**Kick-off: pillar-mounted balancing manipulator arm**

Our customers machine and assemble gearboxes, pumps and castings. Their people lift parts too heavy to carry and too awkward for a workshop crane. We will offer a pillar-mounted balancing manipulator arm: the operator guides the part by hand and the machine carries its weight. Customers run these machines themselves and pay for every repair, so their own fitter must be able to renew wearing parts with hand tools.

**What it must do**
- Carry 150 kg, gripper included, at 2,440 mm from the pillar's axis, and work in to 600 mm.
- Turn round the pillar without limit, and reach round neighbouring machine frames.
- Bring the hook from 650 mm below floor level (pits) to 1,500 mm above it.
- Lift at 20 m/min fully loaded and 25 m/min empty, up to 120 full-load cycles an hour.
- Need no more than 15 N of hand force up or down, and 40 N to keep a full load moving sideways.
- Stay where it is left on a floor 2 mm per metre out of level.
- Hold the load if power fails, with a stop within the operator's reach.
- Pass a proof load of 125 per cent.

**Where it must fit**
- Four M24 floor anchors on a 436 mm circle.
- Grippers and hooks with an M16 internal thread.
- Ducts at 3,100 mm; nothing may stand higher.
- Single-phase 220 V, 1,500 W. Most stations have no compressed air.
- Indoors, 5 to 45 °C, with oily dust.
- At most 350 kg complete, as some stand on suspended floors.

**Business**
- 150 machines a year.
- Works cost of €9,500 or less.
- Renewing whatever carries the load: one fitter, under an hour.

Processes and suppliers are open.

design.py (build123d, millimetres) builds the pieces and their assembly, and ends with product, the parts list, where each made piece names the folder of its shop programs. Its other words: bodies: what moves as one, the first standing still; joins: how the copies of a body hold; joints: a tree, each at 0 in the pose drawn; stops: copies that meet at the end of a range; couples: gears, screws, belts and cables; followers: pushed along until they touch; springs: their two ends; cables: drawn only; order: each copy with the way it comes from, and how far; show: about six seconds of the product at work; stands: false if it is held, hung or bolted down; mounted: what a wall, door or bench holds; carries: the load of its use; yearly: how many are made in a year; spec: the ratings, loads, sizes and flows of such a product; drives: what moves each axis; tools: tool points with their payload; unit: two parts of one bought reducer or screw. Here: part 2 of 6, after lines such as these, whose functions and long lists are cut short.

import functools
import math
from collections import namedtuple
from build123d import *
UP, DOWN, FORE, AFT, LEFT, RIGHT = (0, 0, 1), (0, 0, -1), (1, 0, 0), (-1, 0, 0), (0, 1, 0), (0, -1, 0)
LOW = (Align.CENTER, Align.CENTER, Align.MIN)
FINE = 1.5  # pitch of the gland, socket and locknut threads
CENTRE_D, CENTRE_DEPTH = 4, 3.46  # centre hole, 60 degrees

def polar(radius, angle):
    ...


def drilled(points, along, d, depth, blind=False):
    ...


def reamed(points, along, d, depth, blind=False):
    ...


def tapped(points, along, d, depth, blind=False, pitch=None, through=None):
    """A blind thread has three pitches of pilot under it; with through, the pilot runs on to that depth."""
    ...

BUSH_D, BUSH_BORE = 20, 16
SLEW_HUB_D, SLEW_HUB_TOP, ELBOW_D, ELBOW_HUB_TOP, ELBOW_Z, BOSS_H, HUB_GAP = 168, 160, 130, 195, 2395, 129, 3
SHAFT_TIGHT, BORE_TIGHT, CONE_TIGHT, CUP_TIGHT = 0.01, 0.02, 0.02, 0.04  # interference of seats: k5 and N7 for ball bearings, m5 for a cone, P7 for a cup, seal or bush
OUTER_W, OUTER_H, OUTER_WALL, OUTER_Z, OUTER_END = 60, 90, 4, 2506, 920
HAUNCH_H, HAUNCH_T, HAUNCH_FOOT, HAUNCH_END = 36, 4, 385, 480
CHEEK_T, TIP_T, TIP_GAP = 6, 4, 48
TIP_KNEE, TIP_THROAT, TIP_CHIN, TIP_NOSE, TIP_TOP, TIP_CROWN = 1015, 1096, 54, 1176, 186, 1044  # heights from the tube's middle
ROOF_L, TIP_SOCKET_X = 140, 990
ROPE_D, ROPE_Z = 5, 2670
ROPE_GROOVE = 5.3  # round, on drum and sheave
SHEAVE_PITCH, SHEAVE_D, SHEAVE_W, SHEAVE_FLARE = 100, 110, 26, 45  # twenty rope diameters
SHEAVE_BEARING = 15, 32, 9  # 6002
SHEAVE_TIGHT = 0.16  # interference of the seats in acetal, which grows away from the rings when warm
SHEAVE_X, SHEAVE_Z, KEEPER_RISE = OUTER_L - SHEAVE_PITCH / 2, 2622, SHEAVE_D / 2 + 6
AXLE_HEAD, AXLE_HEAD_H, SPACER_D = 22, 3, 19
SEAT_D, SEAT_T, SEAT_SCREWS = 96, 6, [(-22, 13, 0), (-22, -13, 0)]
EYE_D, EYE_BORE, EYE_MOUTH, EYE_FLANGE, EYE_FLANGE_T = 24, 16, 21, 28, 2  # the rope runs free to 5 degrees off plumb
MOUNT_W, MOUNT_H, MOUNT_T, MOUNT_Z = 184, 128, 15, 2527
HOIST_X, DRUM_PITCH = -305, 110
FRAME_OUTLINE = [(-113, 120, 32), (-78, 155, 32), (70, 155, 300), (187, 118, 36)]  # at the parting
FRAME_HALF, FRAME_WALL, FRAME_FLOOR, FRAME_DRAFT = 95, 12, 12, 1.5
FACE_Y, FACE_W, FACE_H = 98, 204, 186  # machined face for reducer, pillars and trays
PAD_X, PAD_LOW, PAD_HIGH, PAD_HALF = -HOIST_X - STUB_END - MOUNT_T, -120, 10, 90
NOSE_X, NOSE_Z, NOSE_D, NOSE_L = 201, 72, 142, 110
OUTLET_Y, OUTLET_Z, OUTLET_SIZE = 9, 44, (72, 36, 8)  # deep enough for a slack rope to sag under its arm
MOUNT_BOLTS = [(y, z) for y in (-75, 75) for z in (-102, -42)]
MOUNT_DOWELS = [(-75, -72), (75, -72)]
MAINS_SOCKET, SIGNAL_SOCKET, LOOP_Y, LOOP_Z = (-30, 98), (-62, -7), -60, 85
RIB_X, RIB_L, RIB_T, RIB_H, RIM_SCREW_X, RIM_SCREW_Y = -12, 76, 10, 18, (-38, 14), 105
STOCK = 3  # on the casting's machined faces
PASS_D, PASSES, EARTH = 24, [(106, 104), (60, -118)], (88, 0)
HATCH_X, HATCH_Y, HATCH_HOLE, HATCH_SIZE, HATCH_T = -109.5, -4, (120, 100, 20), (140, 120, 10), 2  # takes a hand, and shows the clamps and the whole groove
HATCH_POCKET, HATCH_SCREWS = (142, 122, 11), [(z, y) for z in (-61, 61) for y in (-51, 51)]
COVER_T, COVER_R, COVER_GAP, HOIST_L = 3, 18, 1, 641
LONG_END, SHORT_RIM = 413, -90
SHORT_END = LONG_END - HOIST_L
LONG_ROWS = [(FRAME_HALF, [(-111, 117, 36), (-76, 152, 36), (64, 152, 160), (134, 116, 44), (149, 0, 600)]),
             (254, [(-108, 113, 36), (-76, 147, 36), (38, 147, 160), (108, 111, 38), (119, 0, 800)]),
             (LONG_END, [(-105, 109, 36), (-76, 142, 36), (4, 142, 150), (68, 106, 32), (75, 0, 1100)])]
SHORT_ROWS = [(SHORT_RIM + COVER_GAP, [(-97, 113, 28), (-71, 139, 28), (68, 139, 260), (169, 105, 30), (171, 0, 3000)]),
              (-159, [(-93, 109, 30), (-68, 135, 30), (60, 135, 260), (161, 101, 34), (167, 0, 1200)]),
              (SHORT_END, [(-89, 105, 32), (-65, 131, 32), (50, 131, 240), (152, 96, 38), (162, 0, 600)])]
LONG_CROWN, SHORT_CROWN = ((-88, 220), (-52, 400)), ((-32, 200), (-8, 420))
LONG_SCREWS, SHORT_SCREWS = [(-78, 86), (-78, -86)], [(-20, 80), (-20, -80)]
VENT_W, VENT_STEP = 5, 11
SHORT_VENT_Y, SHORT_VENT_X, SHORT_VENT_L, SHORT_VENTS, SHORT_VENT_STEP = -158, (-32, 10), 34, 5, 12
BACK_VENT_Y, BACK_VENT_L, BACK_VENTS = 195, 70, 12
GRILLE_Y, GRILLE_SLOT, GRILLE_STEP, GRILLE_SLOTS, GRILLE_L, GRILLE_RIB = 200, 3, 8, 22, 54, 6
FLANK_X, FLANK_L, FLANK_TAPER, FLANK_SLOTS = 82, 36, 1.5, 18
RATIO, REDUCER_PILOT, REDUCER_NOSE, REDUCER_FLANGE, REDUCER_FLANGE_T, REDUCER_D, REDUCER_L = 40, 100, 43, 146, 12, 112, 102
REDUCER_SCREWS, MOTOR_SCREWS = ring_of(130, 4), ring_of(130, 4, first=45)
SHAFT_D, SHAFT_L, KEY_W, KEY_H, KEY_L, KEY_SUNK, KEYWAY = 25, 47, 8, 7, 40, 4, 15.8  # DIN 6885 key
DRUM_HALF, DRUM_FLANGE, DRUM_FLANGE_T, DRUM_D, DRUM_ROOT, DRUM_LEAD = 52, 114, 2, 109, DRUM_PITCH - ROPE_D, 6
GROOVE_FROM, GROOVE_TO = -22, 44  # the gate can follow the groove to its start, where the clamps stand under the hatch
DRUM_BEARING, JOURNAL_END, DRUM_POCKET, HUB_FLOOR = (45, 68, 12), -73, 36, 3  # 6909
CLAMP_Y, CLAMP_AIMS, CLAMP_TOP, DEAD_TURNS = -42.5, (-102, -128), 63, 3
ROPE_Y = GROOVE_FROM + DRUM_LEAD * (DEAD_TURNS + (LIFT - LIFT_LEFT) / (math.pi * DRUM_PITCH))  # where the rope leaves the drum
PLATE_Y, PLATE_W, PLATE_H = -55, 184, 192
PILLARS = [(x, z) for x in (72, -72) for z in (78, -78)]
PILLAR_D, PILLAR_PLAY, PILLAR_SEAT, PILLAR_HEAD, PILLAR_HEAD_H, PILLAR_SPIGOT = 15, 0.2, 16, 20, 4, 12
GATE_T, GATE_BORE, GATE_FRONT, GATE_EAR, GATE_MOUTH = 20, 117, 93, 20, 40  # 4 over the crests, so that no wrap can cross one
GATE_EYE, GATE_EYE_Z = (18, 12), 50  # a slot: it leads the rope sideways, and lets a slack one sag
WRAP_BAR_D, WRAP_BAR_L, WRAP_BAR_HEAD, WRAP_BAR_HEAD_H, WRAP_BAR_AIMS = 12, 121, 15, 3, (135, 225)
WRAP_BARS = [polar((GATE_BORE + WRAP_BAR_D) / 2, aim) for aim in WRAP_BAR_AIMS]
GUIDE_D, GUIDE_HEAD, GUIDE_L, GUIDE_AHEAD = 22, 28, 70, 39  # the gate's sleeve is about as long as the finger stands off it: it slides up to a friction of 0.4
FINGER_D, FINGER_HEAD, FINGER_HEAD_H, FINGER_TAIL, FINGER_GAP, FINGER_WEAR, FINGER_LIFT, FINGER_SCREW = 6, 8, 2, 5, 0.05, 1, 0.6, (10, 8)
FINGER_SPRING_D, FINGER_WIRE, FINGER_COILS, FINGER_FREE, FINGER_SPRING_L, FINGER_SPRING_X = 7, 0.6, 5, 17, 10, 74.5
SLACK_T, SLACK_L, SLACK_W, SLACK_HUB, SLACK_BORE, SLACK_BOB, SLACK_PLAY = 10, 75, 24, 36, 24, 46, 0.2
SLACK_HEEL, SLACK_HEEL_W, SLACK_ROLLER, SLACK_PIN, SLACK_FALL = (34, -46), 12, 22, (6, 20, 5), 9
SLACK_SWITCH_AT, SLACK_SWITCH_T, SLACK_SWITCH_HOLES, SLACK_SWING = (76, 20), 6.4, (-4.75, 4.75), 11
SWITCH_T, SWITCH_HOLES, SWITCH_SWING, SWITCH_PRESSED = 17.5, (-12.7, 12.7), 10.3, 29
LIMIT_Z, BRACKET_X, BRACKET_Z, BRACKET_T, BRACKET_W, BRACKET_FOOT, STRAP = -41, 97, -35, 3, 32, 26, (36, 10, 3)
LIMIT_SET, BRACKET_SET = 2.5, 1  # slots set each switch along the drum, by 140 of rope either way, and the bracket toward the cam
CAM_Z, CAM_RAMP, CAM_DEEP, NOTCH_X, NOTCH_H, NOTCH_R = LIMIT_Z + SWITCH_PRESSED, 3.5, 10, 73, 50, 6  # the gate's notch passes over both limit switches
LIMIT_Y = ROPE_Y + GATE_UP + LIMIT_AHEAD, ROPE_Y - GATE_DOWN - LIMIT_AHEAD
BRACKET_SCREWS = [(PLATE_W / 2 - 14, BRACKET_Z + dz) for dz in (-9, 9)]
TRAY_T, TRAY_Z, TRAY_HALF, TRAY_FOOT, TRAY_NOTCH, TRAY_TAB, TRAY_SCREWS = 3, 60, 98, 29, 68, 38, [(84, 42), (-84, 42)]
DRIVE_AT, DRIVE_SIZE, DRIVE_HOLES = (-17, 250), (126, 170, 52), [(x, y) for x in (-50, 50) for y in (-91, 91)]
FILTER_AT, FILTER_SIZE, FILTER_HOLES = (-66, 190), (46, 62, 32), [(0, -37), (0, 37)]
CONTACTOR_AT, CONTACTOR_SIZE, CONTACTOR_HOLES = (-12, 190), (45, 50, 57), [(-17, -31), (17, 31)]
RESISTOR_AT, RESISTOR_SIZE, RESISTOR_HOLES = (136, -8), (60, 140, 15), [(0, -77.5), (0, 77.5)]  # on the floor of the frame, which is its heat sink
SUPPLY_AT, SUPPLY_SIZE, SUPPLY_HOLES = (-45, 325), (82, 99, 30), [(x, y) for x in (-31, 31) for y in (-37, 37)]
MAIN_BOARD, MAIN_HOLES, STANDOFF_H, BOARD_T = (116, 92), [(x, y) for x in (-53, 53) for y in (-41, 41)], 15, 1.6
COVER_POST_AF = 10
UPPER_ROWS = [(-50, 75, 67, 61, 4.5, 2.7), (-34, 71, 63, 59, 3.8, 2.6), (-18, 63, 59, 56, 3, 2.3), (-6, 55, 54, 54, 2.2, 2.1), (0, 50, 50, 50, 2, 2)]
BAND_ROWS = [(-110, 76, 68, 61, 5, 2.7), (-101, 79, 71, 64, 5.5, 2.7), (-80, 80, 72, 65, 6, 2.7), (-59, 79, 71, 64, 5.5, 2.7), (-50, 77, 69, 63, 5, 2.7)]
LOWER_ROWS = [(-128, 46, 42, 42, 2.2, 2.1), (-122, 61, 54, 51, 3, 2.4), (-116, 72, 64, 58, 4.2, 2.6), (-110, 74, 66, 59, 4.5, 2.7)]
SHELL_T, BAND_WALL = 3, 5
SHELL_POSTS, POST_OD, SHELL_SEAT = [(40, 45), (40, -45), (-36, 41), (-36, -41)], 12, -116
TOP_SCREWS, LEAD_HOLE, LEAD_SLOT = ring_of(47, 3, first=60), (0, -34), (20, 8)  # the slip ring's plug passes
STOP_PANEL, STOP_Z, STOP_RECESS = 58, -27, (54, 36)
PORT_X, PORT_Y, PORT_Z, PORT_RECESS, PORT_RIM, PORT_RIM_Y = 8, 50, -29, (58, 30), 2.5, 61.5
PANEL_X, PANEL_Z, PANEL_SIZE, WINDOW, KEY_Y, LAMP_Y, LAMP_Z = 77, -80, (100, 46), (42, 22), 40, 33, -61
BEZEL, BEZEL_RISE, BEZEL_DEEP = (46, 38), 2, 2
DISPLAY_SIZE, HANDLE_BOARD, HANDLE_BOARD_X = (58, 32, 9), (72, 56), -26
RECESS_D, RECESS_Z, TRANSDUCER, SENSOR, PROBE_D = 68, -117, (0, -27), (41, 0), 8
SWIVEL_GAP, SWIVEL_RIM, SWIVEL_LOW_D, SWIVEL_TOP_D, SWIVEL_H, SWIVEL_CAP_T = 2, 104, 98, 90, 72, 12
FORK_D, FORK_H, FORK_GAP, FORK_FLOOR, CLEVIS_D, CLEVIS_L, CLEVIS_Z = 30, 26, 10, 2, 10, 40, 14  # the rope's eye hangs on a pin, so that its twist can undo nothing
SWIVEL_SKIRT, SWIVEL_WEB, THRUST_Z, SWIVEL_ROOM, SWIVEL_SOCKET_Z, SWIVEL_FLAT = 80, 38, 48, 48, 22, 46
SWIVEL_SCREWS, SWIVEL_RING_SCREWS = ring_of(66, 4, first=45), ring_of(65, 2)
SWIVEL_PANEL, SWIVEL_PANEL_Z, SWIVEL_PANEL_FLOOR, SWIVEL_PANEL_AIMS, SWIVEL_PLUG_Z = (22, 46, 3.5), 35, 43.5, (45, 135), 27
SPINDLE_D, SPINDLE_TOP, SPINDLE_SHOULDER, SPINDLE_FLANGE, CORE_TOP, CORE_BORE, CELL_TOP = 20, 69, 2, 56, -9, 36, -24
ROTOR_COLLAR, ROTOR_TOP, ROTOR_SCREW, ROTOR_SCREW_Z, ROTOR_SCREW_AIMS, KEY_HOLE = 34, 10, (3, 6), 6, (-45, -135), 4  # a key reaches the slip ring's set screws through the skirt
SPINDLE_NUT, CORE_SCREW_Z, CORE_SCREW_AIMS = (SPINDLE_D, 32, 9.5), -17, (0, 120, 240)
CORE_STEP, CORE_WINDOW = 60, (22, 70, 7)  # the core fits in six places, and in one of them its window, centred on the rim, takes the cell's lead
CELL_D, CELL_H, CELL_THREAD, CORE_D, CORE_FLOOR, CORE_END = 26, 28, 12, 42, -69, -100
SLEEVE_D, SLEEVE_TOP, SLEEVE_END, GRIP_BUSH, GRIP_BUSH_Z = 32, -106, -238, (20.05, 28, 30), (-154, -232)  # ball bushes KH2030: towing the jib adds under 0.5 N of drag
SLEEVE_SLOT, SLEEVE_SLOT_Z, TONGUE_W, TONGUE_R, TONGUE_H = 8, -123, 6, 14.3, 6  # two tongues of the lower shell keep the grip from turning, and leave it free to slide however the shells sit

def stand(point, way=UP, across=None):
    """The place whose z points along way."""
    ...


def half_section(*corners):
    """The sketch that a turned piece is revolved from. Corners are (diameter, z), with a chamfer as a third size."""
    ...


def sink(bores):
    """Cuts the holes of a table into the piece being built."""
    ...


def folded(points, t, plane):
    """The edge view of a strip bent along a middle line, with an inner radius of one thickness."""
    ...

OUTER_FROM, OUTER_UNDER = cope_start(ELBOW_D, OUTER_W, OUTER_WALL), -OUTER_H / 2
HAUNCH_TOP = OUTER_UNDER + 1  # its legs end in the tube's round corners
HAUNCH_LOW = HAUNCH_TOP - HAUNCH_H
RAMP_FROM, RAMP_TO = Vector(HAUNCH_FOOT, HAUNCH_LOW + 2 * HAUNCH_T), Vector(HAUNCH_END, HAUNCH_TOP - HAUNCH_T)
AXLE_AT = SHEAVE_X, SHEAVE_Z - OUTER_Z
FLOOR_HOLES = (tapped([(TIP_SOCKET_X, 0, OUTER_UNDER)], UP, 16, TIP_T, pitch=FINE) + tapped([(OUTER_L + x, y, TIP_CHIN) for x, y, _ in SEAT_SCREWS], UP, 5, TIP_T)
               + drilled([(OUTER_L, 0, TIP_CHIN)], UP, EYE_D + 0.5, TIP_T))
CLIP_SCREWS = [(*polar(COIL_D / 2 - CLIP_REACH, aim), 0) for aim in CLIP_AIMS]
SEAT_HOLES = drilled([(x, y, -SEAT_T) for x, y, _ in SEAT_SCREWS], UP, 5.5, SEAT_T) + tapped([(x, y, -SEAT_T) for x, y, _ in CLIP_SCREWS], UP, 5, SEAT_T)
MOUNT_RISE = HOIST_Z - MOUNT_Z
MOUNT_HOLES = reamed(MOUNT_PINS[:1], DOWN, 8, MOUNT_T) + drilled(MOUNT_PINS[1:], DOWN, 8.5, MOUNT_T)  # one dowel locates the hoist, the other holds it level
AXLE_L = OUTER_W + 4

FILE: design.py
def make_haunch():
    side, web = (OUTER_W - HAUNCH_T) / 2, HAUNCH_LOW + HAUNCH_T / 2
    with BuildPart() as haunch:
        extrude(folded([(-side, HAUNCH_TOP), (-side, web), (side, web), (side, HAUNCH_TOP)], HAUNCH_T, Plane.YZ.offset(OUTER_FROM + 2)), amount=HAUNCH_END - OUTER_FROM - 2, dir=FORE)
        with BuildSketch(Plane.XZ):
            Polygon((HAUNCH_FOOT, HAUNCH_LOW - 1), (HAUNCH_END + 1, HAUNCH_LOW - 1), (HAUNCH_END + 1, RAMP_TO.Y), RAMP_TO, RAMP_FROM, align=None)
        extrude(amount=OUTER_W, both=True, mode=Mode.SUBTRACT)
        with BuildSketch(Plane.XY.offset(HAUNCH_LOW)):
            Circle(ELBOW_D / 2 + 0.2)
            Rectangle(2 * ELBOW_D, OUTER_W - 4 * HAUNCH_T - 1, mode=Mode.INTERSECT)
        extrude(amount=HAUNCH_T, mode=Mode.SUBTRACT)
    return haunch.part


def make_haunch_ramp():
    with BuildPart() as ramp:
        Box((RAMP_TO - RAMP_FROM).length - 4, OUTER_W - 2 * HAUNCH_T - 0.4, HAUNCH_T, align=(Align.MIN, Align.CENTER, Align.MIN))
    return ramp.part


def make_tip_cheek():
    with BuildPart() as cheek:
        with BuildSketch() as outline:
            Polygon((OUTER_END, OUTER_UNDER), (TIP_KNEE, OUTER_UNDER), (TIP_THROAT, TIP_CHIN), (TIP_NOSE, TIP_CHIN), (TIP_NOSE, TIP_TOP), (TIP_CROWN, TIP_TOP), (OUTER_END, OUTER_H / 2), align=None)
            fillet(outline.vertices().filter_by(lambda v: v.X > OUTER_END), TIP_T)
            with Locations(AXLE_AT):
                Circle(SHEAVE_BEARING[0] / 2 + 0.1, mode=Mode.SUBTRACT)
                with Locations((0, KEEPER_RISE)):
                    Circle(3.3, mode=Mode.SUBTRACT)
        extrude(amount=CHEEK_T)
    return cheek.part


def make_tip_floor():
    """Closes the tip between its cheeks, underneath and in front."""
    mid = TIP_T / 2
    shift = mid * math.tan(math.atan2(TIP_CHIN - OUTER_UNDER, TIP_THROAT - TIP_KNEE) / 2)
    line = [(OUTER_END, OUTER_UNDER + mid), (TIP_KNEE - shift, OUTER_UNDER + mid), (TIP_THROAT - shift, TIP_CHIN + mid), (TIP_NOSE - mid, TIP_CHIN + mid), (TIP_NOSE - mid, TIP_TOP - TIP_T)]
    with BuildPart() as floor:
        extrude(folded(line, TIP_T, Plane.XZ), amount=TIP_GAP / 2, both=True)
        sink(FLOOR_HOLES)
    return floor.part


def make_tip_roof():
    with BuildPart() as roof:
        Box(ROOF_L, TIP_GAP, TIP_T, align=(Align.MIN, Align.CENTER, Align.MIN))
    return roof.part


def make_hoist_plate():
    with BuildPart() as plate:
        with BuildSketch():
            RectangleRounded(MOUNT_W, MOUNT_H, 8)
            with Locations(*[(y, z + MOUNT_RISE) for y, z in MOUNT_BOLTS]):
                Circle(6.75, mode=Mode.SUBTRACT)
        extrude(amount=MOUNT_T)
        sink(MOUNT_HOLES)
    return plate.part


def make_sheave():
    seat, width = SHEAVE_BEARING[1] - SHEAVE_TIGHT, SHEAVE_BEARING[2]
    half = SHEAVE_W / 2
    with BuildPart() as sheave:
        revolve(half_section((seat, -half, 0.5), (SHEAVE_D, -half, 1), (SHEAVE_D, half, 1), (seat, half, 0.5), (seat, half - width), (seat - 4, half - width), (seat - 4, width - half), (seat, width - half)), Axis.Z)
        with BuildSketch(Plane.XZ) as groove:
            apex = Vector((SHEAVE_PITCH - ROPE_D + ROPE_GROOVE) / 2 - ROPE_GROOVE / 2 / math.sin(math.radians(SHEAVE_FLARE / 2)), 0)
            Polygon(apex, *[apex + Vector(polar(15, side * SHEAVE_FLARE / 2)) for side in (-1, 1)], align=None)
            fillet(groove.vertices().sort_by(Axis.X)[0], ROPE_GROOVE / 2)
        revolve(axis=Axis.Z, mode=Mode.SUBTRACT)
    return sheave.part


def make_sheave_axle():
    d, clip = SHEAVE_BEARING[0] - 0.02, -OUTER_W - 0.4
    with BuildPart() as axle:
        revolve(half_section((0, CENTRE_DEPTH - AXLE_L), (CENTRE_D, -AXLE_L), (d, -AXLE_L, 0.5), (d, clip - 1.1), (14.3, clip - 1.1), (14.3, clip), (d, clip), (d, 0), (AXLE_HEAD, 0), (AXLE_HEAD, AXLE_HEAD_H, 1), (0, AXLE_HEAD_H)), Axis.Z)
    return axle.part


def make_sheave_spacer():
    bore, length = SHEAVE_BEARING[0] + 0.5, (TIP_GAP - SHEAVE_W) / 2 - 0.2
    with BuildPart() as spacer:
        revolve(half_section((bore, 0), (SPACER_D, 0), (SPACER_D, length, 0.3), (bore, length)), Axis.Z)
    return spacer.part


def make_coil_seat():
    """Carries the top of the coiled cable, and holds the rope eye's flange against the tip."""
    bore, recess, floor = EYE_D + 0.2, EYE_FLANGE + 0.4, -EYE_FLANGE_T - 0.1
    with BuildPart() as seat:
        revolve(half_section((bore, -SEAT_T), (SEAT_D, -SEAT_T, 1), (SEAT_D, 0), (recess, 0, 0.3), (recess, floor), (bore, floor)), Axis.Z)
        sink(SEAT_HOLES)
    return seat.part


def make_rope_eye():
    """A hardened fairlead: the rope bears on its round throat when it tows the arm."""
    under, bore, mouth, land = -EYE_FLANGE_T - 0.1, EYE_BORE / 2, EYE_MOUTH / 2, 0.5
    with BuildPart() as eye:
        revolve(half_section((0, -SEAT_T), (EYE_D, -SEAT_T, 0.3), (EYE_D, under), (EYE_FLANGE, under), (EYE_FLANGE, -0.1), (EYE_D, -0.1), (EYE_D, SEAT_T, 0.5), (0, SEAT_T)), Axis.Z)
        with BuildSketch(Plane.XZ):
            with BuildLine():
                Polyline((mouth, -SEAT_T), (0, -SEAT_T), (0, SEAT_T), (mouth, SEAT_T))
                Line((bore, -land), (bore, land))
                for side in (1, -1):
                    TangentArc((bore, side * land), (mouth, side * SEAT_T), tangent=(0, side))
            make_face()
        revolve(axis=Axis.Z, mode=Mode.SUBTRACT)
    return eye.part


# ---------------------------------------------------------------- hoist
SIDE = Plane.XZ  # sketches across the drum: x toward the tip, z up; its offsets run toward -y
FRAME_SLOPE = math.tan(math.radians(FRAME_DRAFT))
COVER_TOP = LONG_ROWS[0][1][1][1]
COVER_LEAN = (COVER_TOP - LONG_ROWS[-1][1][1][1]) / (LONG_END - FRAME_HALF)
RIB_Z = round(COVER_TOP - COVER_T - RIB_H * COVER_LEAN - 0.1, 1)  # the ribs' machined faces, which the long cover slides over
RIM_SCREWS = [(Vector(x, RIM_SCREW_Y, side * (COVER_TOP - (RIM_SCREW_Y - FRAME_HALF) * COVER_LEAN)), Vector(0, COVER_LEAN, side).normalized()) for side in (1, -1) for x in RIM_SCREW_X]
LOOP_BUSH = Vector(FRAME_OUTLINE[0][0] - LOOP_Y * FRAME_SLOPE, LOOP_Y, LOOP_Z), Vector(1, FRAME_SLOPE, 0).normalized()
BEVEL_IN = Vector(1, 0, 1).normalized()
LOOP_SOCKET = (Vector((FRAME_OUTLINE[0][0] + FRAME_OUTLINE[1][0]) / 2, LOOP_Y, -(FRAME_OUTLINE[0][1] + FRAME_OUTLINE[1][1]) / 2) - BEVEL_IN * LOOP_Y * FRAME_SLOPE,
               (BEVEL_IN + Vector(0, FRAME_SLOPE, 0)).normalized())
FACE_T, FRONT_INSIDE = FACE_Y - FRAME_HALF + FRAME_FLOOR, FRAME_OUTLINE[-1][0] - FRAME_WALL - 3
FACE_HOLES = (tapped([(x, FACE_Y, z) for x, z, _ in REDUCER_SCREWS], RIGHT, 8, FACE_T) + reamed([(x, FACE_Y, z) for x, z in PILLARS], RIGHT, PILLAR_SEAT, FACE_T)
              + tapped([(x, FACE_Y, side * z) for x, z in TRAY_SCREWS for side in (1, -1)], RIGHT, 6, FACE_T) + tapped([(EARTH[0], FACE_Y, EARTH[1])], RIGHT, 5, FACE_T))
BAR_HOLES = reamed([(x, FACE_Y, z) for x, z in WRAP_BARS], RIGHT, WRAP_BAR_D, FACE_T)
BAR_SEATS = drilled([b.at for b in BAR_HOLES], RIGHT, WRAP_BAR_HEAD + 0.5, WRAP_BAR_HEAD_H + 0.1)
PASS_HOLES = drilled([(x, FRAME_HALF, z) for x, z in PASSES], RIGHT, PASS_D, FRAME_FLOOR)
HATCH_SEAT = Plane((HATCH_X, HATCH_Y, 0), x_dir=UP, z_dir=AFT)
PAD_HOLES = (tapped([(PAD_X, y, z) for y, z in MOUNT_BOLTS], AFT, 12, 21, blind=True) + reamed([(PAD_X, y, z) for y, z in MOUNT_DOWELS], AFT, 8, 12, blind=True)
             + tapped([(PAD_X, *SIGNAL_SOCKET)], AFT, 16, 18, pitch=FINE, through=PAD_X - FRONT_INSIDE) + tapped([(NOSE_X, *MAINS_SOCKET)], AFT, 16, 18, pitch=FINE, through=NOSE_X - FRONT_INSIDE + 5))
JIG_HOLES = ([b for p, out in RIM_SCREWS for b in tapped([p - out * (COVER_T + 0.3)], -out, 4, RIB_T + 2)]
             + drilled([LOOP_BUSH[0]], LOOP_BUSH[1], BUSH_D, FRAME_WALL + 1) + tapped([LOOP_SOCKET[0]], LOOP_SOCKET[1], 16, FRAME_WALL + 1, pitch=FINE)
             + tapped([HATCH_SEAT.from_local_coords(p) for p in HATCH_SCREWS], FORE, 4, FRAME_WALL)
             + tapped([(RESISTOR_AT[0] + x, FRAME_HALF, RESISTOR_AT[1] + z) for x, z in RESISTOR_HOLES], RIGHT, 4, FRAME_FLOOR))


def housing_section(y, upper, inset=0):
    """A section across the drum, from the corners of its upper half; with inset, one that lies so far inside it."""
    corners = [(x, -z, r) for x, z, r in upper if z] + upper[::-1]
    spots = [Vector(x, z) for x, z, _ in corners]
    inward = [Vector(UP).cross(spot - spots[k - 1]).normalized() for k, spot in enumerate(spots)]
    spots = [spot + (a + b) * (inset / (1 + a.dot(b))) for spot, a, b in zip(spots, inward, inward[1:] + inward[:1])]
    with BuildSketch(SIDE.offset(-y)) as outline:
        Polygon(*spots, align=None)
        for spot, (_, _, r) in zip(spots, corners):
            fillet(outline.vertices().sort_by_distance(spot)[0], r - inset)
    return outline.sketch


def frame_sections(low, high, inset=0):
    """The frame narrows from its parting toward both ends."""
    return [housing_section(y, FRAME_OUTLINE, inset + abs(y) * FRAME_SLOPE) for y in (low, 0, high)]


def drafted(sketch, way, amount, draft):
    """A sketch across the drum, drawn toward +y or -y and narrowing."""
    face = sketch.face()
    return Solid.extrude_taper(face if face.normal_at().dot(Vector(way)) > 0 else -face, Vector(way) * amount, draft)


def inside_corners(part):
    sides = {}
    for face in part.faces():
        for edge in face.edges():
            sides.setdefault(edge, []).append(face.normal_at(edge @ 0.5))
    return [edge for edge, n in sides.items() if len(n) == 2 and n[0].get_angle(n[1]) > 5 and part.is_inside(edge @ 0.5 + (n[0] - n[1]).normalized() * 0.1)]


@functools.cache
def frame_skin():
    """The frame's outside as it leaves the sand: parted at y = 0, with stock on the pad, the nose, the face and the ribs."""
    with BuildPart() as skin:
        loft(frame_sections(-FRAME_HALF, FRAME_HALF), ruled=True)
        fillet(skin.edges().group_by(Axis.Y)[-1], 3)
        crest = PAD_X + STOCK + PAD_HALF * FRAME_SLOPE
        with BuildSketch(SIDE, mode=Mode.PRIVATE) as pad:
            with Locations((crest, PAD_LOW)):
                RectangleRounded(50, PAD_HIGH - PAD_LOW, 6, align=(Align.MAX, Align.MIN))
        add([drafted(pad.sketch, way, PAD_HALF, FRAME_DRAFT) for way in (LEFT, RIGHT)])
        with BuildSketch(Plane.YZ.offset(NOSE_X - NOSE_L)):
            with Locations((0, NOSE_Z)):
                Circle(NOSE_D / 2)
            Polygon((-NOSE_D / 2, 0), (NOSE_D / 2, 0), (NOSE_D / 2, NOSE_Z), (-NOSE_D / 2, NOSE_Z), align=None)
        nose = extrude(amount=NOSE_L + 10, mode=Mode.PRIVATE)
        crest = NOSE_X + STOCK + NOSE_D / 2 * FRAME_SLOPE
        for side in (1, -1):
            nose = split(nose, Plane((crest, 0, 0), z_dir=(-1, -side * FRAME_SLOPE, 0)), mode=Mode.PRIVATE)
        add(nose)
        with BuildSketch(SIDE.offset(-FRAME_HALF), mode=Mode.PRIVATE) as face:
            RectangleRounded(FACE_W, FACE_H, 14)
        add(drafted(face.sketch, LEFT, FACE_Y + STOCK - FRAME_HALF, 5))
        for side in (1, -1):
            with BuildSketch(SIDE.offset(3 - FRAME_HALF), mode=Mode.PRIVATE) as rib:
                with Locations((RIB_X, side * (RIB_Z - RIB_T / 2 + 1))):
                    RectangleRounded(RIB_L, RIB_T + 3, 4)
            add(drafted(rib.sketch, LEFT, RIB_H + 3, 2))
        fillet(inside_corners(skin.part), 2)
    return skin.part


@functools.cache
def frame_room(past=1):
    """What the core leaves free, from the floor to so far past the open side: it is parted like the pattern, so that the wall is even."""
    with BuildPart() as room:
        loft(frame_sections(-FRAME_HALF - past, FRAME_HALF - FRAME_FLOOR, FRAME_WALL), ruled=True)
        fillet(room.edges().group_by(Axis.Y)[-1], 6)
    return room.part


def make_hoist_frame():
    with BuildPart() as frame:
        add(frame_skin())
        add(frame_room(), mode=Mode.SUBTRACT)
        with Locations((PAD_X, 0, 0)):
            Box(20, 400, 400, align=(Align.MIN, Align.CENTER, Align.CENTER), mode=Mode.SUBTRACT)
        with Locations((NOSE_X, 0, PAD_HIGH)):
            Box(20, 400, 200, align=(Align.MIN, Align.CENTER, Align.MIN), mode=Mode.SUBTRACT)
        with Locations((0, FACE_Y, 0)):
            Box(FACE_W + 10, 10, FACE_H + 10, align=(Align.CENTER, Align.MIN, Align.CENTER), mode=Mode.SUBTRACT)
        with Locations(*[(RIB_X, FRAME_HALF, side * (RIB_Z + 5)) for side in (1, -1)]):
            Box(RIB_L + 10, 2 * RIB_H, 10, align=(Align.CENTER, Align.MIN, Align.CENTER), mode=Mode.SUBTRACT)
        with BuildSketch(Plane.YZ.offset(NOSE_X)):
            with Locations((OUTLET_Y, OUTLET_Z)):
                RectangleRounded(*OUTLET_SIZE)
        extrude(amount=FRONT_INSIDE - NOSE_X, mode=Mode.SUBTRACT)
        for size, amount in ((HATCH_POCKET, FRAME_WALL), (HATCH_HOLE, -2 * FRAME_WALL)):
            with BuildSketch(HATCH_SEAT):
                RectangleRounded(*size)
            extrude(amount=amount, mode=Mode.SUBTRACT)
        with Locations(stand((0, FACE_Y, 0), RIGHT)):
            Cylinder(REDUCER_PILOT / 2, FACE_T + 1, align=LOW, mode=Mode.SUBTRACT)
            Cone(REDUCER_PILOT / 2 + 0.5, REDUCER_PILOT / 2, 0.5, align=LOW, mode=Mode.SUBTRACT)
        sink(FACE_HOLES + BAR_HOLES + BAR_SEATS + PASS_HOLES + PAD_HOLES + JIG_HOLES)
    return frame.part


@functools.cache
def cover_skin(long, inset=0):
    """A cover's outside, or with inset its inside: a loft through its rows, with a crowned end and a round edge."""
    rows, crown = (LONG_ROWS, LONG_CROWN) if long else (SHORT_ROWS, SHORT_CROWN)
    out = math.copysign(1, rows[-1][0])
    end = rows[-1][0] - out * inset
    with BuildPart() as skin:
        loft([housing_section(y + out * (y == rows[-1][0]), corners, inset) for y, corners in rows])
        with BuildSketch():
            with BuildLine():
                Line(*[(x, end) for x, _ in crown])
                back, front = [JernArc((x, end), (side, 0), r - inset, -30 * side * out) @ 1 for side, (x, r) in zip((-1, 1), crown)]
                Polyline(back, (back.X, end + out * 10), (front.X, end + out * 10), front)
            make_face()
        extrude(amount=200, both=True, mode=Mode.SUBTRACT)
        top = skin.faces().filter_by(lambda face: face.normal_at().Y * out > 0.7)
        fillet([edge for edge in top.edges() if sum(edge in face.edges() for face in top) == 1], COVER_R - inset)
    return skin.part


def vent_row(middle, count, step=VENT_STEP):
    return [middle + step * (k - (count - 1) / 2) for k in range(count)]


# Slots, by the way that they look: y, middle and length across the cover, and width
GRILLE_ROW = vent_row(GRILLE_Y, GRILLE_SLOTS, GRILLE_STEP)
FLANK_VENTS = [(y, FLANK_X + length / 2, length, GRILLE_SLOT) for k, y in enumerate(GRILLE_ROW[:FLANK_SLOTS]) for length in [FLANK_L - k * FLANK_TAPER]]
LONG_SLOTS = {AFT: [(y, 0, BACK_VENT_L, VENT_W) for y in vent_row(BACK_VENT_Y, BACK_VENTS)],
              FORE: [(y, z, GRILLE_L, GRILLE_SLOT) for z in vent_row(0, 3, GRILLE_L + GRILLE_RIB) for y in GRILLE_ROW], UP: FLANK_VENTS, DOWN: FLANK_VENTS}
SHORT_SLOTS = dict.fromkeys((UP, DOWN), [(y, x, SHORT_VENT_L, VENT_W) for x in SHORT_VENT_X for y in vent_row(SHORT_VENT_Y, SHORT_VENTS, SHORT_VENT_STEP)])
LONG_COVER_HOLES = drilled([(x, LONG_END, z) for x, z in LONG_SCREWS], RIGHT, 6, COVER_T + 1) + [b for p, out in RIM_SCREWS for b in drilled([p], -out, 5, COVER_T + 1)]
SHORT_COVER_HOLES = drilled([(x, SHORT_END, z) for x, z in SHORT_SCREWS], LEFT, 6, COVER_T + 1)


def vent_plane(way):
    """The plane that slots are sketched on: its x runs across the cover, its y along the drum."""
    return Plane.ZY if way in (FORE, AFT) else Plane.XY


def vented_shell(long, rim, slots, holes):
    with BuildPart() as cover:
        add(cover_skin(long))
        add(cover_skin(long, COVER_T), mode=Mode.SUBTRACT)
        split(bisect_by=Plane((0, rim, 0), z_dir=(0, rim, 0)))
        for way, row in slots.items():
            with BuildSketch(vent_plane(way)):
                for y, middle, length, width in row:
                    with Locations((middle, y)):
                        SlotOverall(length, width)
            extrude(amount=200, dir=way, mode=Mode.SUBTRACT)
        sink(holes)
    return cover.part


def make_long_cover():
    return vented_shell(True, FRAME_HALF + COVER_GAP, LONG_SLOTS, LONG_COVER_HOLES)


def make_short_cover():
    return vented_shell(False, SHORT_RIM, SHORT_SLOTS, SHORT_COVER_HOLES)


DRUM_HOLES = [b for aim in CLAMP_AIMS for b in tapped([(*polar(DRUM_ROOT / 2, aim), CLAMP_Y)], polar(-1, aim), 6, 12, blind=True)]
DRUM_AIM = -360 * (ROPE_Y - GROOVE_FROM) / DRUM_LEAD % 360  # the groove starts at the drum's own x


def drum_section():
    journal, width = DRUM_BEARING[0] + SHAFT_TIGHT, DRUM_BEARING[2]
    clip, inner = PLATE_Y - width, DRUM_HALF - DRUM_FLANGE_T
    return half_section((DRUM_POCKET, JOURNAL_END, 0.5), (journal, JOURNAL_END, 1), (journal, clip - 1.85), (42.5, clip - 1.85), (42.5, clip), (journal, clip), (journal, PLATE_Y),
                        (journal + 6, PLATE_Y), (journal + 6, -DRUM_HALF), (DRUM_FLANGE, -DRUM_HALF, 0.5), (DRUM_FLANGE, -inner), (DRUM_ROOT, -inner), (DRUM_ROOT, GROOVE_FROM),
                        (DRUM_D, GROOVE_FROM), (DRUM_D, GROOVE_TO), (DRUM_ROOT, GROOVE_TO), (DRUM_ROOT, inner), (DRUM_FLANGE, inner), (DRUM_FLANGE, DRUM_HALF, 0.5),
                        (SHAFT_D, DRUM_HALF, 1), (SHAFT_D, HUB_FLOOR), (DRUM_POCKET, HUB_FLOOR))


def make_drum():
    """Right-hand groove; a plain land for the rope clamps at one end, a run-out at the other."""
    middle = (DRUM_ROOT + ROPE_GROOVE) / 2 + 0.02
    with BuildSketch(Plane.XZ) as section:
        with Locations((middle, 0)):
            Circle(ROPE_GROOVE / 2)
    turn = sweep(section.sketch, Helix(DRUM_LEAD, DRUM_LEAD, middle), is_frenet=True)
    with BuildPart() as drum:
        revolve(drum_section(), Axis.Z)
        for k in range((GROOVE_TO - GROOVE_FROM) // DRUM_LEAD + 1):
            add(turn.moved(Location((0, 0, GROOVE_FROM + (k - 0.5) * DRUM_LEAD), 180)), mode=Mode.SUBTRACT, clean=False)
        with Locations((0, 0, HUB_FLOOR)):
            Box(KEYWAY, KEY_W, DRUM_HALF - HUB_FLOOR, align=(Align.MIN, Align.CENTER, Align.MIN), mode=Mode.SUBTRACT)
        sink(DRUM_HOLES)
    return drum.part


END_WASHER_T = 5


def make_end_washer():
    with BuildPart() as washer:
        revolve(half_section((11, 0), (DRUM_POCKET - 1, 0), (DRUM_POCKET - 1, END_WASHER_T, 0.5), (11, END_WASHER_T)), Axis.Z)
    return washer.part


PLATE_SEAT, PLATE_T = DRUM_BEARING[1] - BORE_TIGHT, DRUM_BEARING[2]
PLATE_OUT = PLATE_Y - PLATE_T
PILLAR_L = FACE_Y - PLATE_OUT - 1


def make_pillar():
    """Pressed into the frame up to its head; the spigot locates the bearing plate."""
    seat, slide, shoulder = PILLAR_SEAT + 0.04, PILLAR_D - PILLAR_PLAY, PLATE_Y - FACE_Y
    with BuildPart() as pillar:
        revolve(half_section((0, -PILLAR_L), (PILLAR_SPIGOT - 0.06, -PILLAR_L, 0.5), (PILLAR_SPIGOT - 0.06, shoulder), (slide, shoulder, 0.5), (slide, -FACE_T - 2), (seat, -FACE_T + 1), (seat, 0),
                             (PILLAR_HEAD, 0), (PILLAR_HEAD, PILLAR_HEAD_H, 0.5), (0, PILLAR_HEAD_H)), Axis.Z)
        sink(tapped([(0, 0, -PILLAR_L)], UP, 6, 14, blind=True))
    return pillar.part


def make_wrap_bar():
    """Keeps the wraps in their groove. It is pressed into the frame, and the reducer's flange shuts its head in."""
    seat, body, neck, end = WRAP_BAR_D + 0.04, WRAP_BAR_D - 0.2, -WRAP_BAR_HEAD_H - 0.1, -WRAP_BAR_L
    with BuildPart() as bar:
        revolve(half_section((0, end + CENTRE_DEPTH), (CENTRE_D, end), (body, end, 1), (body, -FACE_T - 2), (seat, -FACE_T + 1), (seat, neck), (WRAP_BAR_HEAD, neck), (WRAP_BAR_HEAD, -0.1, 0.5), (0, -0.1)), Axis.Z)
    return bar.part


PLATE_HOLES = (reamed([(x, z, PLATE_T) for x, z in PILLARS], DOWN, PILLAR_SPIGOT, PLATE_T) + drilled([(x, z, PLATE_T) for x, z in SHORT_SCREWS], DOWN, 5.5, PLATE_T)
               + tapped([(x, z, PLATE_T) for x, z in MAIN_HOLES], DOWN, 3, 7, blind=True) + tapped([(x, z, PLATE_T) for x, z in BRACKET_SCREWS], DOWN, 4, PLATE_T))


def make_bearing_plate():
    seat = PLATE_SEAT / 2
    with BuildPart() as plate:
        with BuildSketch():
            RectangleRounded(PLATE_W, PLATE_H, 16)
            Circle(seat, mode=Mode.SUBTRACT)
        extrude(amount=PLATE_T)
        chamfer(plate.edges().group_by(Axis.Z)[-1].filter_by(lambda e: e.geom_type == GeomType.CIRCLE and e.radius == seat), 0.5)
        sink(PLATE_HOLES)
    return plate.part


FINGER_Y = DRUM_LEAD / 4  # the groove has run on a quarter turn between the rope and the finger
FINGER_AT = GATE_FRONT, 0, -FINGER_Y
FINGER_FLOOR, FINGER_SCREW_X = FINGER_SPRING_X - FINGER_HEAD_H - FINGER_WEAR, FINGER_SPRING_X + FINGER_SPRING_L
FINGER_HOLES = (tapped([FINGER_AT], AFT, FINGER_SCREW[0], 12, blind=True, through=GATE_FRONT - FINGER_FLOOR)
                + reamed([(FINGER_FLOOR, 0, -FINGER_Y)], AFT, FINGER_D, FINGER_FLOOR - GATE_BORE / 2 + 1))
GATE_SIDE_HOLES = tapped([(SLACK_SWITCH_AT[0], SLACK_SWITCH_AT[1] + z, -GATE_T / 2) for z in SLACK_SWITCH_HOLES], UP, 2, 7, blind=True)
GUIDE_HOLE = reamed([(*PILLARS[0], GATE_T / 2)], DOWN, GUIDE_D, GATE_T)


def gate_outline():
    x, z = PILLARS[1]
    with BuildSketch() as outline:
        with Locations((GATE_MOUTH, 0)):
            RectangleRounded(GATE_FRONT - GATE_MOUTH, 2 * (GATE_EAR - z), 10, align=(Align.MIN, Align.CENTER))
        Circle(GATE_BORE / 2, mode=Mode.SUBTRACT)
        with Locations((NOTCH_X, CAM_Z)):
            RectangleRounded(NOTCH_H, NOTCH_H, NOTCH_R, align=(Align.MIN, Align.MAX), mode=Mode.SUBTRACT)
        with Locations((x, z)):
            SlotCenterToCenter(1, PILLAR_D, rotation=90, mode=Mode.SUBTRACT)
    return outline.sketch

def cam_ramp(side):
    """A ramp's two ends on the gate's front."""
    return [Vector(GATE_FRONT, CAM_Z + rise, side * (GATE_T / 2 - CAM_RAMP + rise)) for rise in (0, CAM_RAMP)]


def make_drum_gate():
    """Rides on the front pillars, leads the rope and keeps its wraps in their groove; its cam runs over the limit switches."""
    with BuildPart() as gate:
        extrude(gate_outline(), amount=GATE_T / 2, both=True)
        for side in (1, -1):
            low, high = cam_ramp(side)
            with BuildSketch(Plane.YZ.offset(GATE_FRONT)):
                Polygon((low.Y, low.Z), (high.Y, high.Z), (low.Y, high.Z), align=None)
            extrude(amount=CAM_DEEP, dir=AFT, mode=Mode.SUBTRACT)
        with BuildSketch(Plane.YZ.offset(GATE_MOUTH)):
            with Locations((GATE_EYE_Z, 0)):
                SlotOverall(*GATE_EYE)
        extrude(amount=GATE_FRONT - GATE_MOUTH, mode=Mode.SUBTRACT)
        sink(GUIDE_HOLE + FINGER_HOLES + GATE_SIDE_HOLES)
    return gate.part


GUIDE_SHOULDER = -GATE_T / 2 - SLACK_T - 2 * SLACK_PLAY


def make_gate_sleeve():
    """Pressed into the gate up to its shoulder; the slack arm swings on the journal under its head."""
    seat, tail, journal, end = GUIDE_D + 0.08, GUIDE_D - 0.4, SLACK_BORE - 0.3, GUIDE_L - GUIDE_AHEAD
    with BuildPart() as sleeve:
        revolve(half_section((PILLAR_D, -GUIDE_AHEAD, 0.5), (GUIDE_HEAD, -GUIDE_AHEAD, 0.5), (GUIDE_HEAD, GUIDE_SHOULDER), (journal, GUIDE_SHOULDER), (journal, -GATE_T / 2), (seat, -GATE_T / 2),
                             (seat, GATE_T / 2), (tail, GATE_T / 2 + 1), (tail, end, 0.5), (PILLAR_D, end, 0.5)), Axis.Z)
    return sleeve.part


FINGER_X = DRUM_ROOT / 2 + FINGER_GAP
FINGER_L = FINGER_SCREW_X - FINGER_LIFT - FINGER_X


def make_gate_finger():
    """Its ball end runs in the rope's groove; its spring bears on the collar."""
    slide, neck, back = FINGER_D - 0.04, 5, FINGER_SPRING_X - FINGER_X
    with BuildPart() as finger:
        with BuildSketch(Plane.XZ):
            with BuildLine():
                tip = TangentArc((0, 0), (ROPE_D / 2, ROPE_D / 2), tangent=(1, 0))
                Polyline(tip @ 1, (ROPE_D / 2, neck), (slide / 2, neck + 1), (slide / 2, back - FINGER_HEAD_H), (FINGER_HEAD / 2, back - FINGER_HEAD_H), (FINGER_HEAD / 2, back), (FINGER_TAIL / 2, back),
                         (FINGER_TAIL / 2, FINGER_L - 0.5), (FINGER_TAIL / 2 - 0.5, FINGER_L), (0, FINGER_L), tip @ 0)
            make_face()
        revolve(axis=Axis.Z)
    return finger.part


def spring_room(d, wire, length):
    """The room that a spring's coils fill when fitted."""
    with BuildPart() as spring:
        Cylinder(d / 2, length, align=LOW)
        Cylinder(d / 2 - wire, length, align=LOW, mode=Mode.SUBTRACT)
    return spring.part


def make_finger_spring():
    return spring_room(FINGER_SPRING_D, FINGER_WIRE, FINGER_SPRING_L)


SLACK_HOLES = reamed([(0, 0, SLACK_T)], DOWN, SLACK_BORE, SLACK_T) + tapped([(SLACK_L, 0, SLACK_T)], DOWN, SLACK_PIN[2], SLACK_T)
SLACK_DROOP = math.degrees(math.asin((PILLARS[0][1] - (DRUM_PITCH + ROPE_D + SLACK_ROLLER) / 2) / SLACK_L))  # on a taut rope


def make_slack_arm():
    with BuildPart() as arm:
        with BuildSketch():
            Circle(SLACK_HUB / 2)
            Rectangle(SLACK_L, SLACK_W, align=(Align.MIN, Align.CENTER))
            with Locations((SLACK_L, 0)):
                Circle(SLACK_BOB / 2)
            SlotCenterPoint(Vector(SLACK_HEEL) / 2, SLACK_HEEL, SLACK_HEEL_W)
        extrude(amount=SLACK_T)
        sink(SLACK_HOLES)
    return arm.part


def make_slack_roller():
    bore, length = SLACK_PIN[0] + 0.2, SLACK_PIN[1] - 2 * SLACK_PLAY
    with BuildPart() as roller:
        revolve(half_section((bore, 0), (SLACK_ROLLER, 0), (SLACK_ROLLER, length, 0.5), (bore, length)), Axis.Z)
    return roller.part


def make_clamp_hatch():
    with BuildPart() as hatch:
        with BuildSketch():
            RectangleRounded(*HATCH_SIZE)
        extrude(amount=HATCH_T)
        sink(drilled(HATCH_SCREWS, UP, 4.5, HATCH_T))
    return hatch.part


BRACKET_END = LIMIT_Y[0] + 22
LIMIT_SCREWS = [(y + dy, LIMIT_Z) for y in LIMIT_Y for dy in SWITCH_HOLES]
STRAP_HOLES = tapped([(x, 0, STRAP[2]) for x in SWITCH_HOLES], DOWN, 4, STRAP[2])


def make_switch_bracket():
    t, slot = BRACKET_T, 4.5
    line = [(BRACKET_X - BRACKET_FOOT, PLATE_OUT - t / 2), (BRACKET_X + t / 2, PLATE_OUT - t / 2), (BRACKET_X + t / 2, BRACKET_END)]
    with BuildPart() as bracket:
        extrude(folded(line, t, Plane.XY.offset(BRACKET_Z)), amount=BRACKET_W / 2, both=True)
        with BuildSketch(Plane.YZ.offset(BRACKET_X)):
            with Locations(*LIMIT_SCREWS):
                SlotCenterToCenter(2 * LIMIT_SET, slot)
        extrude(amount=t, mode=Mode.SUBTRACT)
        with BuildSketch(SIDE.offset(-PLATE_OUT)):
            with Locations(*BRACKET_SCREWS):
                SlotCenterToCenter(2 * BRACKET_SET, slot, rotation=90)
        extrude(amount=t, mode=Mode.SUBTRACT)
    return bracket.part


def make_switch_strap():
    """The nut for both screws of a limit switch, so that one key sets it."""
    with BuildPart() as strap:
        with BuildSketch():
            RectangleRounded(*STRAP[:2], 2)
        extrude(amount=STRAP[2])
        sink(STRAP_HOLES)
    return strap.part


SHELF_Z, TAB_Y = TRAY_Z + TRAY_T, LONG_END - COVER_T


def on_shelf(at, holes, side, z=SHELF_Z):
    return [(at[0] + x, at[1] + y, side * z) for x, y in holes]


def tray_holes(side, *units):
    (x, z), _ = LONG_SCREWS
    return tapped([(x, TAB_Y, side * z)], RIGHT, 5, TRAY_T) + tapped([p for at, holes in units for p in on_shelf(at, holes, side)], (0, 0, -side), 4, TRAY_T)


DRIVE_TRAY_HOLES = tray_holes(1, (DRIVE_AT, DRIVE_HOLES))
SUPPLY_TRAY_HOLES = tray_holes(-1, (FILTER_AT, FILTER_HOLES), (CONTACTOR_AT, CONTACTOR_HOLES))


def tray_blank(side):
    """A shelf beside the motor: two feet on the frame, and a tab for the long cover's end screw."""
    t, x = TRAY_T, LONG_SCREWS[0][0]
    line = [(FACE_Y + t / 2, TRAY_Z - TRAY_FOOT), (FACE_Y + t / 2, TRAY_Z + t / 2), (TAB_Y - t / 2, TRAY_Z + t / 2), (TAB_Y - t / 2, TRAY_Z + TRAY_TAB)]
    with BuildPart() as blank:
        extrude(folded([(y, side * z) for y, z in line], t, Plane.YZ), amount=TRAY_HALF, both=True)
        with BuildSketch():
            notch = [(-TRAY_NOTCH, 0), (-TRAY_NOTCH, FACE_Y + 14), (20 - TRAY_NOTCH, FACE_Y + 26), (TRAY_NOTCH - 20, FACE_Y + 26), (TRAY_NOTCH, FACE_Y + 14), (TRAY_NOTCH, 0)]
            Polygon(*notch, (TRAY_HALF, 0), (TRAY_HALF, FACE_Y + 27), (64, 325), (20, TAB_Y - 32), (x + 24, TAB_Y - 14), (x + 24, TAB_Y + 1), (x - 8, TAB_Y + 1), (x - 8, TAB_Y - 14),
                    (-TRAY_HALF, TAB_Y - 34), (-TRAY_HALF, 0), align=None)
        extrude(amount=200, both=True, mode=Mode.INTERSECT)
        sink(drilled([(x, FACE_Y, side * z) for x, z in TRAY_SCREWS], LEFT, 6.6, t))
    return blank.part


def make_drive_tray():
    with BuildPart() as tray:
        add(tray_blank(1))
        sink(DRIVE_TRAY_HOLES)
    return tray.part


def make_supply_tray():
    with BuildPart() as tray:
        add(tray_blank(-1))
        sink(SUPPLY_TRAY_HOLES + drilled(on_shelf(SUPPLY_AT, SUPPLY_HOLES, -1), UP, 3.4, TRAY_T))
    return tray.part


COVER_POST_L = PLATE_OUT - SHORT_END - COVER_T
COVER_POST_HOLES = tapped([(0, 0, 0)], UP, 5, 10, blind=True) + tapped([(0, 0, COVER_POST_L)], DOWN, 5, 10, blind=True)


def make_cover_post():
    with BuildPart() as post:
        with BuildSketch():
            RegularPolygon(COVER_POST_AF / 2, 6, major_radius=False)
        extrude(amount=COVER_POST_L)
        sink(COVER_POST_HOLES)
    return post.part


def make_main_board():
    with BuildPart() as board:
        with BuildSketch():
            Rectangle(*MAIN_BOARD)
            with Locations(*MAIN_HOLES):
                Circle(1.6, mode=Mode.SUBTRACT)
        extrude(amount=BOARD_T)
    return board.part


# ---------------------------------------------------------------- handle
BAND_LOW, BAND_HIGH = BAND_ROWS[0][0], BAND_ROWS[-1][0]
PEG_D, PEG_SOCKET, PEG_H, PANEL_T = 7.5, 8.4, 2, 3  # pegs on the band's posts locate both shells


def head_body(rows, inset=0, lift=0):
    """The head's skin through its rows, or a smaller one inside it."""
    wires = []
    for z, front, back, half, fore, aft in rows:
        points = []
        for k in range(32):
            x, y = polar(1, 360 * k / 32)
            reach, n = (front - inset, fore) if x > 0 else (back - inset, aft)
            r = (abs(x / reach) ** n + abs(y / (half - inset)) ** n) ** (-1 / n)
            points.append((r * x, r * y, z + lift))
        wires.append(Wire([Edge.make_spline(points, periodic=True, parameters=list(range(33)))]))
    return Solid.make_loft(wires)


def block(x, y, z):
    (x0, x1), (y0, y1), (z0, z1) = sorted(x), sorted(y), sorted(z)
    return Solid.make_box(x1 - x0, y1 - y0, z1 - z0, Plane((x0, y0, z0)))


def rod(d, x, y, z0, z1):
    return Solid.make_cylinder(d / 2, z1 - z0, Plane((x, y, z0)))


def board_guides(z):
    return [block((HANDLE_BOARD_X - 5, HANDLE_BOARD_X + 3), (side * (HANDLE_BOARD[0] / 2 - 2), side * 70), z) for side in (1, -1)]


def make_upper_shell():
    (stop_w, stop_h), (port_w, port_h) = STOP_RECESS, PORT_RECESS
    with BuildPart() as room:
        add(head_body([(BAND_HIGH - 1, *UPPER_ROWS[0][1:]), *UPPER_ROWS[1:-1], (-SHELL_T, 52, 52, 52, 2, 2)], SHELL_T))
        add([*[rod(POST_OD, x, y, BAND_HIGH - 2, 0) for x, y in SHELL_POSTS], *board_guides((BAND_HIGH - 2, BAND_HIGH + 5)),
             block((STOP_PANEL - PANEL_T, 90), (-stop_w / 2 - 3, stop_w / 2 + 3), (BAND_HIGH - 2, 0)),
             *[block((PORT_X - port_w / 2 - 3, PORT_X + port_w / 2 + 3), (side * (PORT_Y - PANEL_T), side * 70), (PORT_Z - port_h / 2 - 3, 0)) for side in (1, -1)]], mode=Mode.SUBTRACT)
    with BuildPart() as shell:
        add(head_body(UPPER_ROWS))
        add(room.part, mode=Mode.SUBTRACT)
        with BuildSketch(Plane.YZ.offset(STOP_PANEL)):
            with Locations((0, STOP_Z)):
                RectangleRounded(stop_w, stop_h, 8)
        extrude(amount=30, mode=Mode.SUBTRACT)
        for side in (1, -1):
            for rim, mode in ((PORT_RIM, Mode.ADD), (0, Mode.SUBTRACT)):
                with BuildSketch(Plane.XZ.offset(side * PORT_Y)):
                    with Locations((PORT_X, PORT_Z)):
                        SlotOverall(port_w + 2 * rim, port_h + 2 * rim)
                extrude(amount=side * (PORT_RIM_Y - PORT_Y), mode=mode)
        with BuildSketch():
            with Locations(LEAD_HOLE):
                SlotOverall(*LEAD_SLOT)
        extrude(amount=-SHELL_T - 1, mode=Mode.SUBTRACT)
        sink(drilled([(STOP_PANEL, 0, STOP_Z)], AFT, 16.2, PANEL_T + 1) + drilled([(PORT_X, PORT_Y, PORT_Z)], RIGHT, 16.2, PANEL_T + 1)
             + drilled([(0, 0, 0)], DOWN, SPINDLE_D + 5.4, SHELL_T + 1) + drilled(TOP_SCREWS, DOWN, 4.5, SHELL_T + 1)
             + drilled([(x, y, BAND_HIGH) for x, y in SHELL_POSTS], UP, PEG_SOCKET, PEG_H + 0.2) + drilled([(x, y, BAND_HIGH) for x, y in SHELL_POSTS], UP, 5, PEG_H + 10))
    return shell.part


def make_head_band():
    (panel_w, panel_h), (board_w, board_h), inside = PANEL_SIZE, HANDLE_BOARD, PANEL_X - PANEL_T
    rows = [(BAND_LOW - 1, *BAND_ROWS[0][1:]), *BAND_ROWS[1:-1], (BAND_HIGH + 1, *BAND_ROWS[-1][1:])]
    through = BAND_LOW - 2, BAND_HIGH + 2
    with BuildPart() as room:
        add(head_body(rows, BAND_WALL))
        add([*[block((x - 1.5, x + 1.5), (y, 2 * y), through) for x, y in SHELL_POSTS], *[rod(POST_OD - 1, x, y, *through) for x, y in SHELL_POSTS], *board_guides(through),
             block((inside - 4, 90), (-70, 70), through)], mode=Mode.SUBTRACT)
    with BuildPart() as band:
        add(head_body(BAND_ROWS))
        add(room.part, mode=Mode.SUBTRACT)
        add([rod(PEG_D, x, y, BAND_LOW - PEG_H, BAND_HIGH + PEG_H) for x, y in SHELL_POSTS])
        add([block((inside - 12, inside), (-panel_w / 2, panel_w / 2), (PANEL_Z - DISPLAY_SIZE[1] / 2, LAMP_Z + 4)),
             block((inside - 12, inside), (-DISPLAY_SIZE[0] / 2 - 1, DISPLAY_SIZE[0] / 2 + 1), (PANEL_Z, BAND_HIGH + 1)),
             block((HANDLE_BOARD_X - BOARD_T - 0.2, HANDLE_BOARD_X + 0.2), (-board_w / 2 - 0.2, board_w / 2 + 0.2), (BAND_HIGH - board_h - 0.3, BAND_HIGH + 1))], mode=Mode.SUBTRACT)
        with BuildSketch(Plane.YZ.offset(PANEL_X)):
            with Locations((0, PANEL_Z)):
                RectangleRounded(panel_w, panel_h, 8)
        extrude(amount=10, mode=Mode.SUBTRACT)
        with BuildSketch(Plane.YZ.offset(PANEL_X)):
            with Locations((0, PANEL_Z)):
                RectangleRounded(*WINDOW, 2)
        extrude(amount=-PANEL_T, mode=Mode.SUBTRACT)
        for x, z, size in ((PANEL_X, PANEL_Z + BEZEL_RISE, BEZEL), (PANEL_X - BEZEL_DEEP, PANEL_Z, WINDOW)):
            with BuildSketch(Plane.YZ.offset(x)):
                with Locations((0, z)):
                    RectangleRounded(*size, 2)
        loft(mode=Mode.SUBTRACT)
        sink(drilled([(PANEL_X, side * KEY_Y, PANEL_Z) for side in (1, -1)], AFT, 12.2, PANEL_T) + drilled([(PANEL_X, side * LAMP_Y, LAMP_Z) for side in (1, -1)], AFT, 3.2, PANEL_T)
             + drilled([(x, y, BAND_HIGH + PEG_H) for x, y in SHELL_POSTS], DOWN, 4.5, 70))
    return band.part


PROBE_SEAT, PROBE_SCREW_Z, PROBE_LUG = RECESS_Z + SHELL_T, -107, 10


def make_lower_shell():
    low, (tx, ty) = LOWER_ROWS[0][0], TRANSDUCER
    with BuildPart() as room:
        add(head_body(LOWER_ROWS, 2.5, SHELL_T))
        add([*[rod(POST_OD, x, y, low, BAND_LOW + 5) for x, y in SHELL_POSTS], rod(RECESS_D + 2 * SHELL_T, 0, 0, low, PROBE_SEAT)], mode=Mode.SUBTRACT)
    with BuildPart() as shell:
        add(head_body(LOWER_ROWS))
        add(room.part, mode=Mode.SUBTRACT)
        add([rod(PROBE_D + 5, *SENSOR, low + SHELL_T, BAND_LOW + 4), rod(PROBE_D + 6, tx, ty, RECESS_Z + 1, CORE_END - 2), block((tx - 4, tx + 4), (ty, ty - PROBE_LUG), (RECESS_Z + 1, CORE_END - 2))])
        sink(drilled([(0, 0, low)], UP, RECESS_D, RECESS_Z - low) + drilled([(0, 0, RECESS_Z)], UP, SLEEVE_D + 4, SHELL_T + 1) + drilled([(*SENSOR, low)], UP, PROBE_D + 0.2, 30)
             + drilled([(tx, ty, CORE_END)], DOWN, PROBE_D + 0.2, CORE_END - PROBE_SEAT) + drilled([(tx, ty, RECESS_Z)], UP, 4.5, SHELL_T + 1) + drilled([(tx, ty - PROBE_LUG, PROBE_SCREW_Z)], LEFT, 2.3, PROBE_LUG))
        add([block((side * TONGUE_R, side * (TONGUE_R + 12)), (-TONGUE_W / 2, TONGUE_W / 2), (RECESS_Z, RECESS_Z + TONGUE_H)) for side in (1, -1)])
        posts = [(x, y, BAND_LOW) for x, y in SHELL_POSTS]
        sink(drilled(posts, DOWN, PEG_SOCKET, PEG_H + 0.2) + drilled(posts, DOWN, 4.5, 20) + drilled([(x, y, low) for x, y in SHELL_POSTS], UP, 8, SHELL_SEAT - low))
    return shell.part


def make_handle_board():
    with BuildPart() as board:
        Box(*HANDLE_BOARD, BOARD_T, align=LOW)
    return board.part


SWIVEL_TOP = SWIVEL_H + SWIVEL_CAP_T
SWIVEL_FLAT_D, SWIVEL_FOOT = 24, 9
SWIVEL_HOLES = tapped([(x, y, SWIVEL_H) for x, y, _ in SWIVEL_SCREWS], DOWN, 6, 16, blind=True) + tapped([(x, y, SWIVEL_WEB) for x, y, _ in SWIVEL_RING_SCREWS], UP, 4, 8, blind=True)
SWIVEL_SPOT_FACE = drilled([(0, -SWIVEL_LOW_D / 2, SWIVEL_SOCKET_Z)], LEFT, SWIVEL_FLAT_D, SWIVEL_LOW_D / 2 - SWIVEL_FLAT)
SWIVEL_SOCKET_HOLE = tapped([(0, -SWIVEL_FLAT, SWIVEL_SOCKET_Z)], LEFT, 16, SWIVEL_FLAT - SWIVEL_SKIRT / 2 + 1, pitch=FINE)
SWIVEL_LEAN = (SWIVEL_LOW_D - SWIVEL_TOP_D) / 2 / (SWIVEL_H - SWIVEL_FOOT)
SWIVEL_PLUG, SWIVEL_PLUG_WAY = Vector(0, SWIVEL_LOW_D / 2 - (SWIVEL_PLUG_Z - SWIVEL_FOOT) * SWIVEL_LEAN, SWIVEL_PLUG_Z), Vector(0, 1, SWIVEL_LEAN)
SWIVEL_PLUG_HOLE = tapped([SWIVEL_PLUG], -SWIVEL_PLUG_WAY, 6, (SWIVEL_LOW_D - SWIVEL_SKIRT) / 2)  # for blowing out the slip ring
SWIVEL_KEY_HOLES = [b for aim in ROTOR_SCREW_AIMS for b in drilled([(*polar(SWIVEL_RIM / 2, aim), ROTOR_SCREW_Z)], polar(-1, aim), KEY_HOLE, (SWIVEL_RIM - SWIVEL_SKIRT) / 2 + 1)]
SWIVEL_CAP_HOLES = (drilled([(x, y, SWIVEL_CAP_T) for x, y, _ in SWIVEL_SCREWS], DOWN, 6.6, SWIVEL_CAP_T) + tapped([(x, y, SWIVEL_CAP_T) for x, y, _ in CLIP_SCREWS], DOWN, 5, SWIVEL_CAP_T)
                    + drilled([(FORK_D / 2, 0, SWIVEL_CAP_T + CLEVIS_Z)], AFT, CLEVIS_D + 0.2, FORK_D))
SPINDLE_HOLES = (tapped([(x, y, -SHELL_T) for x, y, _ in TOP_SCREWS], DOWN, 4, -CORE_TOP - SHELL_T)
                 + [b for aim in range(0, 360, CORE_STEP) for b in tapped([(*polar(CORE_BORE / 2, aim), CORE_SCREW_Z)], polar(-1, aim), 5, 6.5, blind=True)])
CORE_HOLES = [b for aim in CORE_SCREW_AIMS for b in drilled([(*polar(CORE_D / 2, aim), CORE_SCREW_Z)], polar(-1, aim), 5.5, 4)]
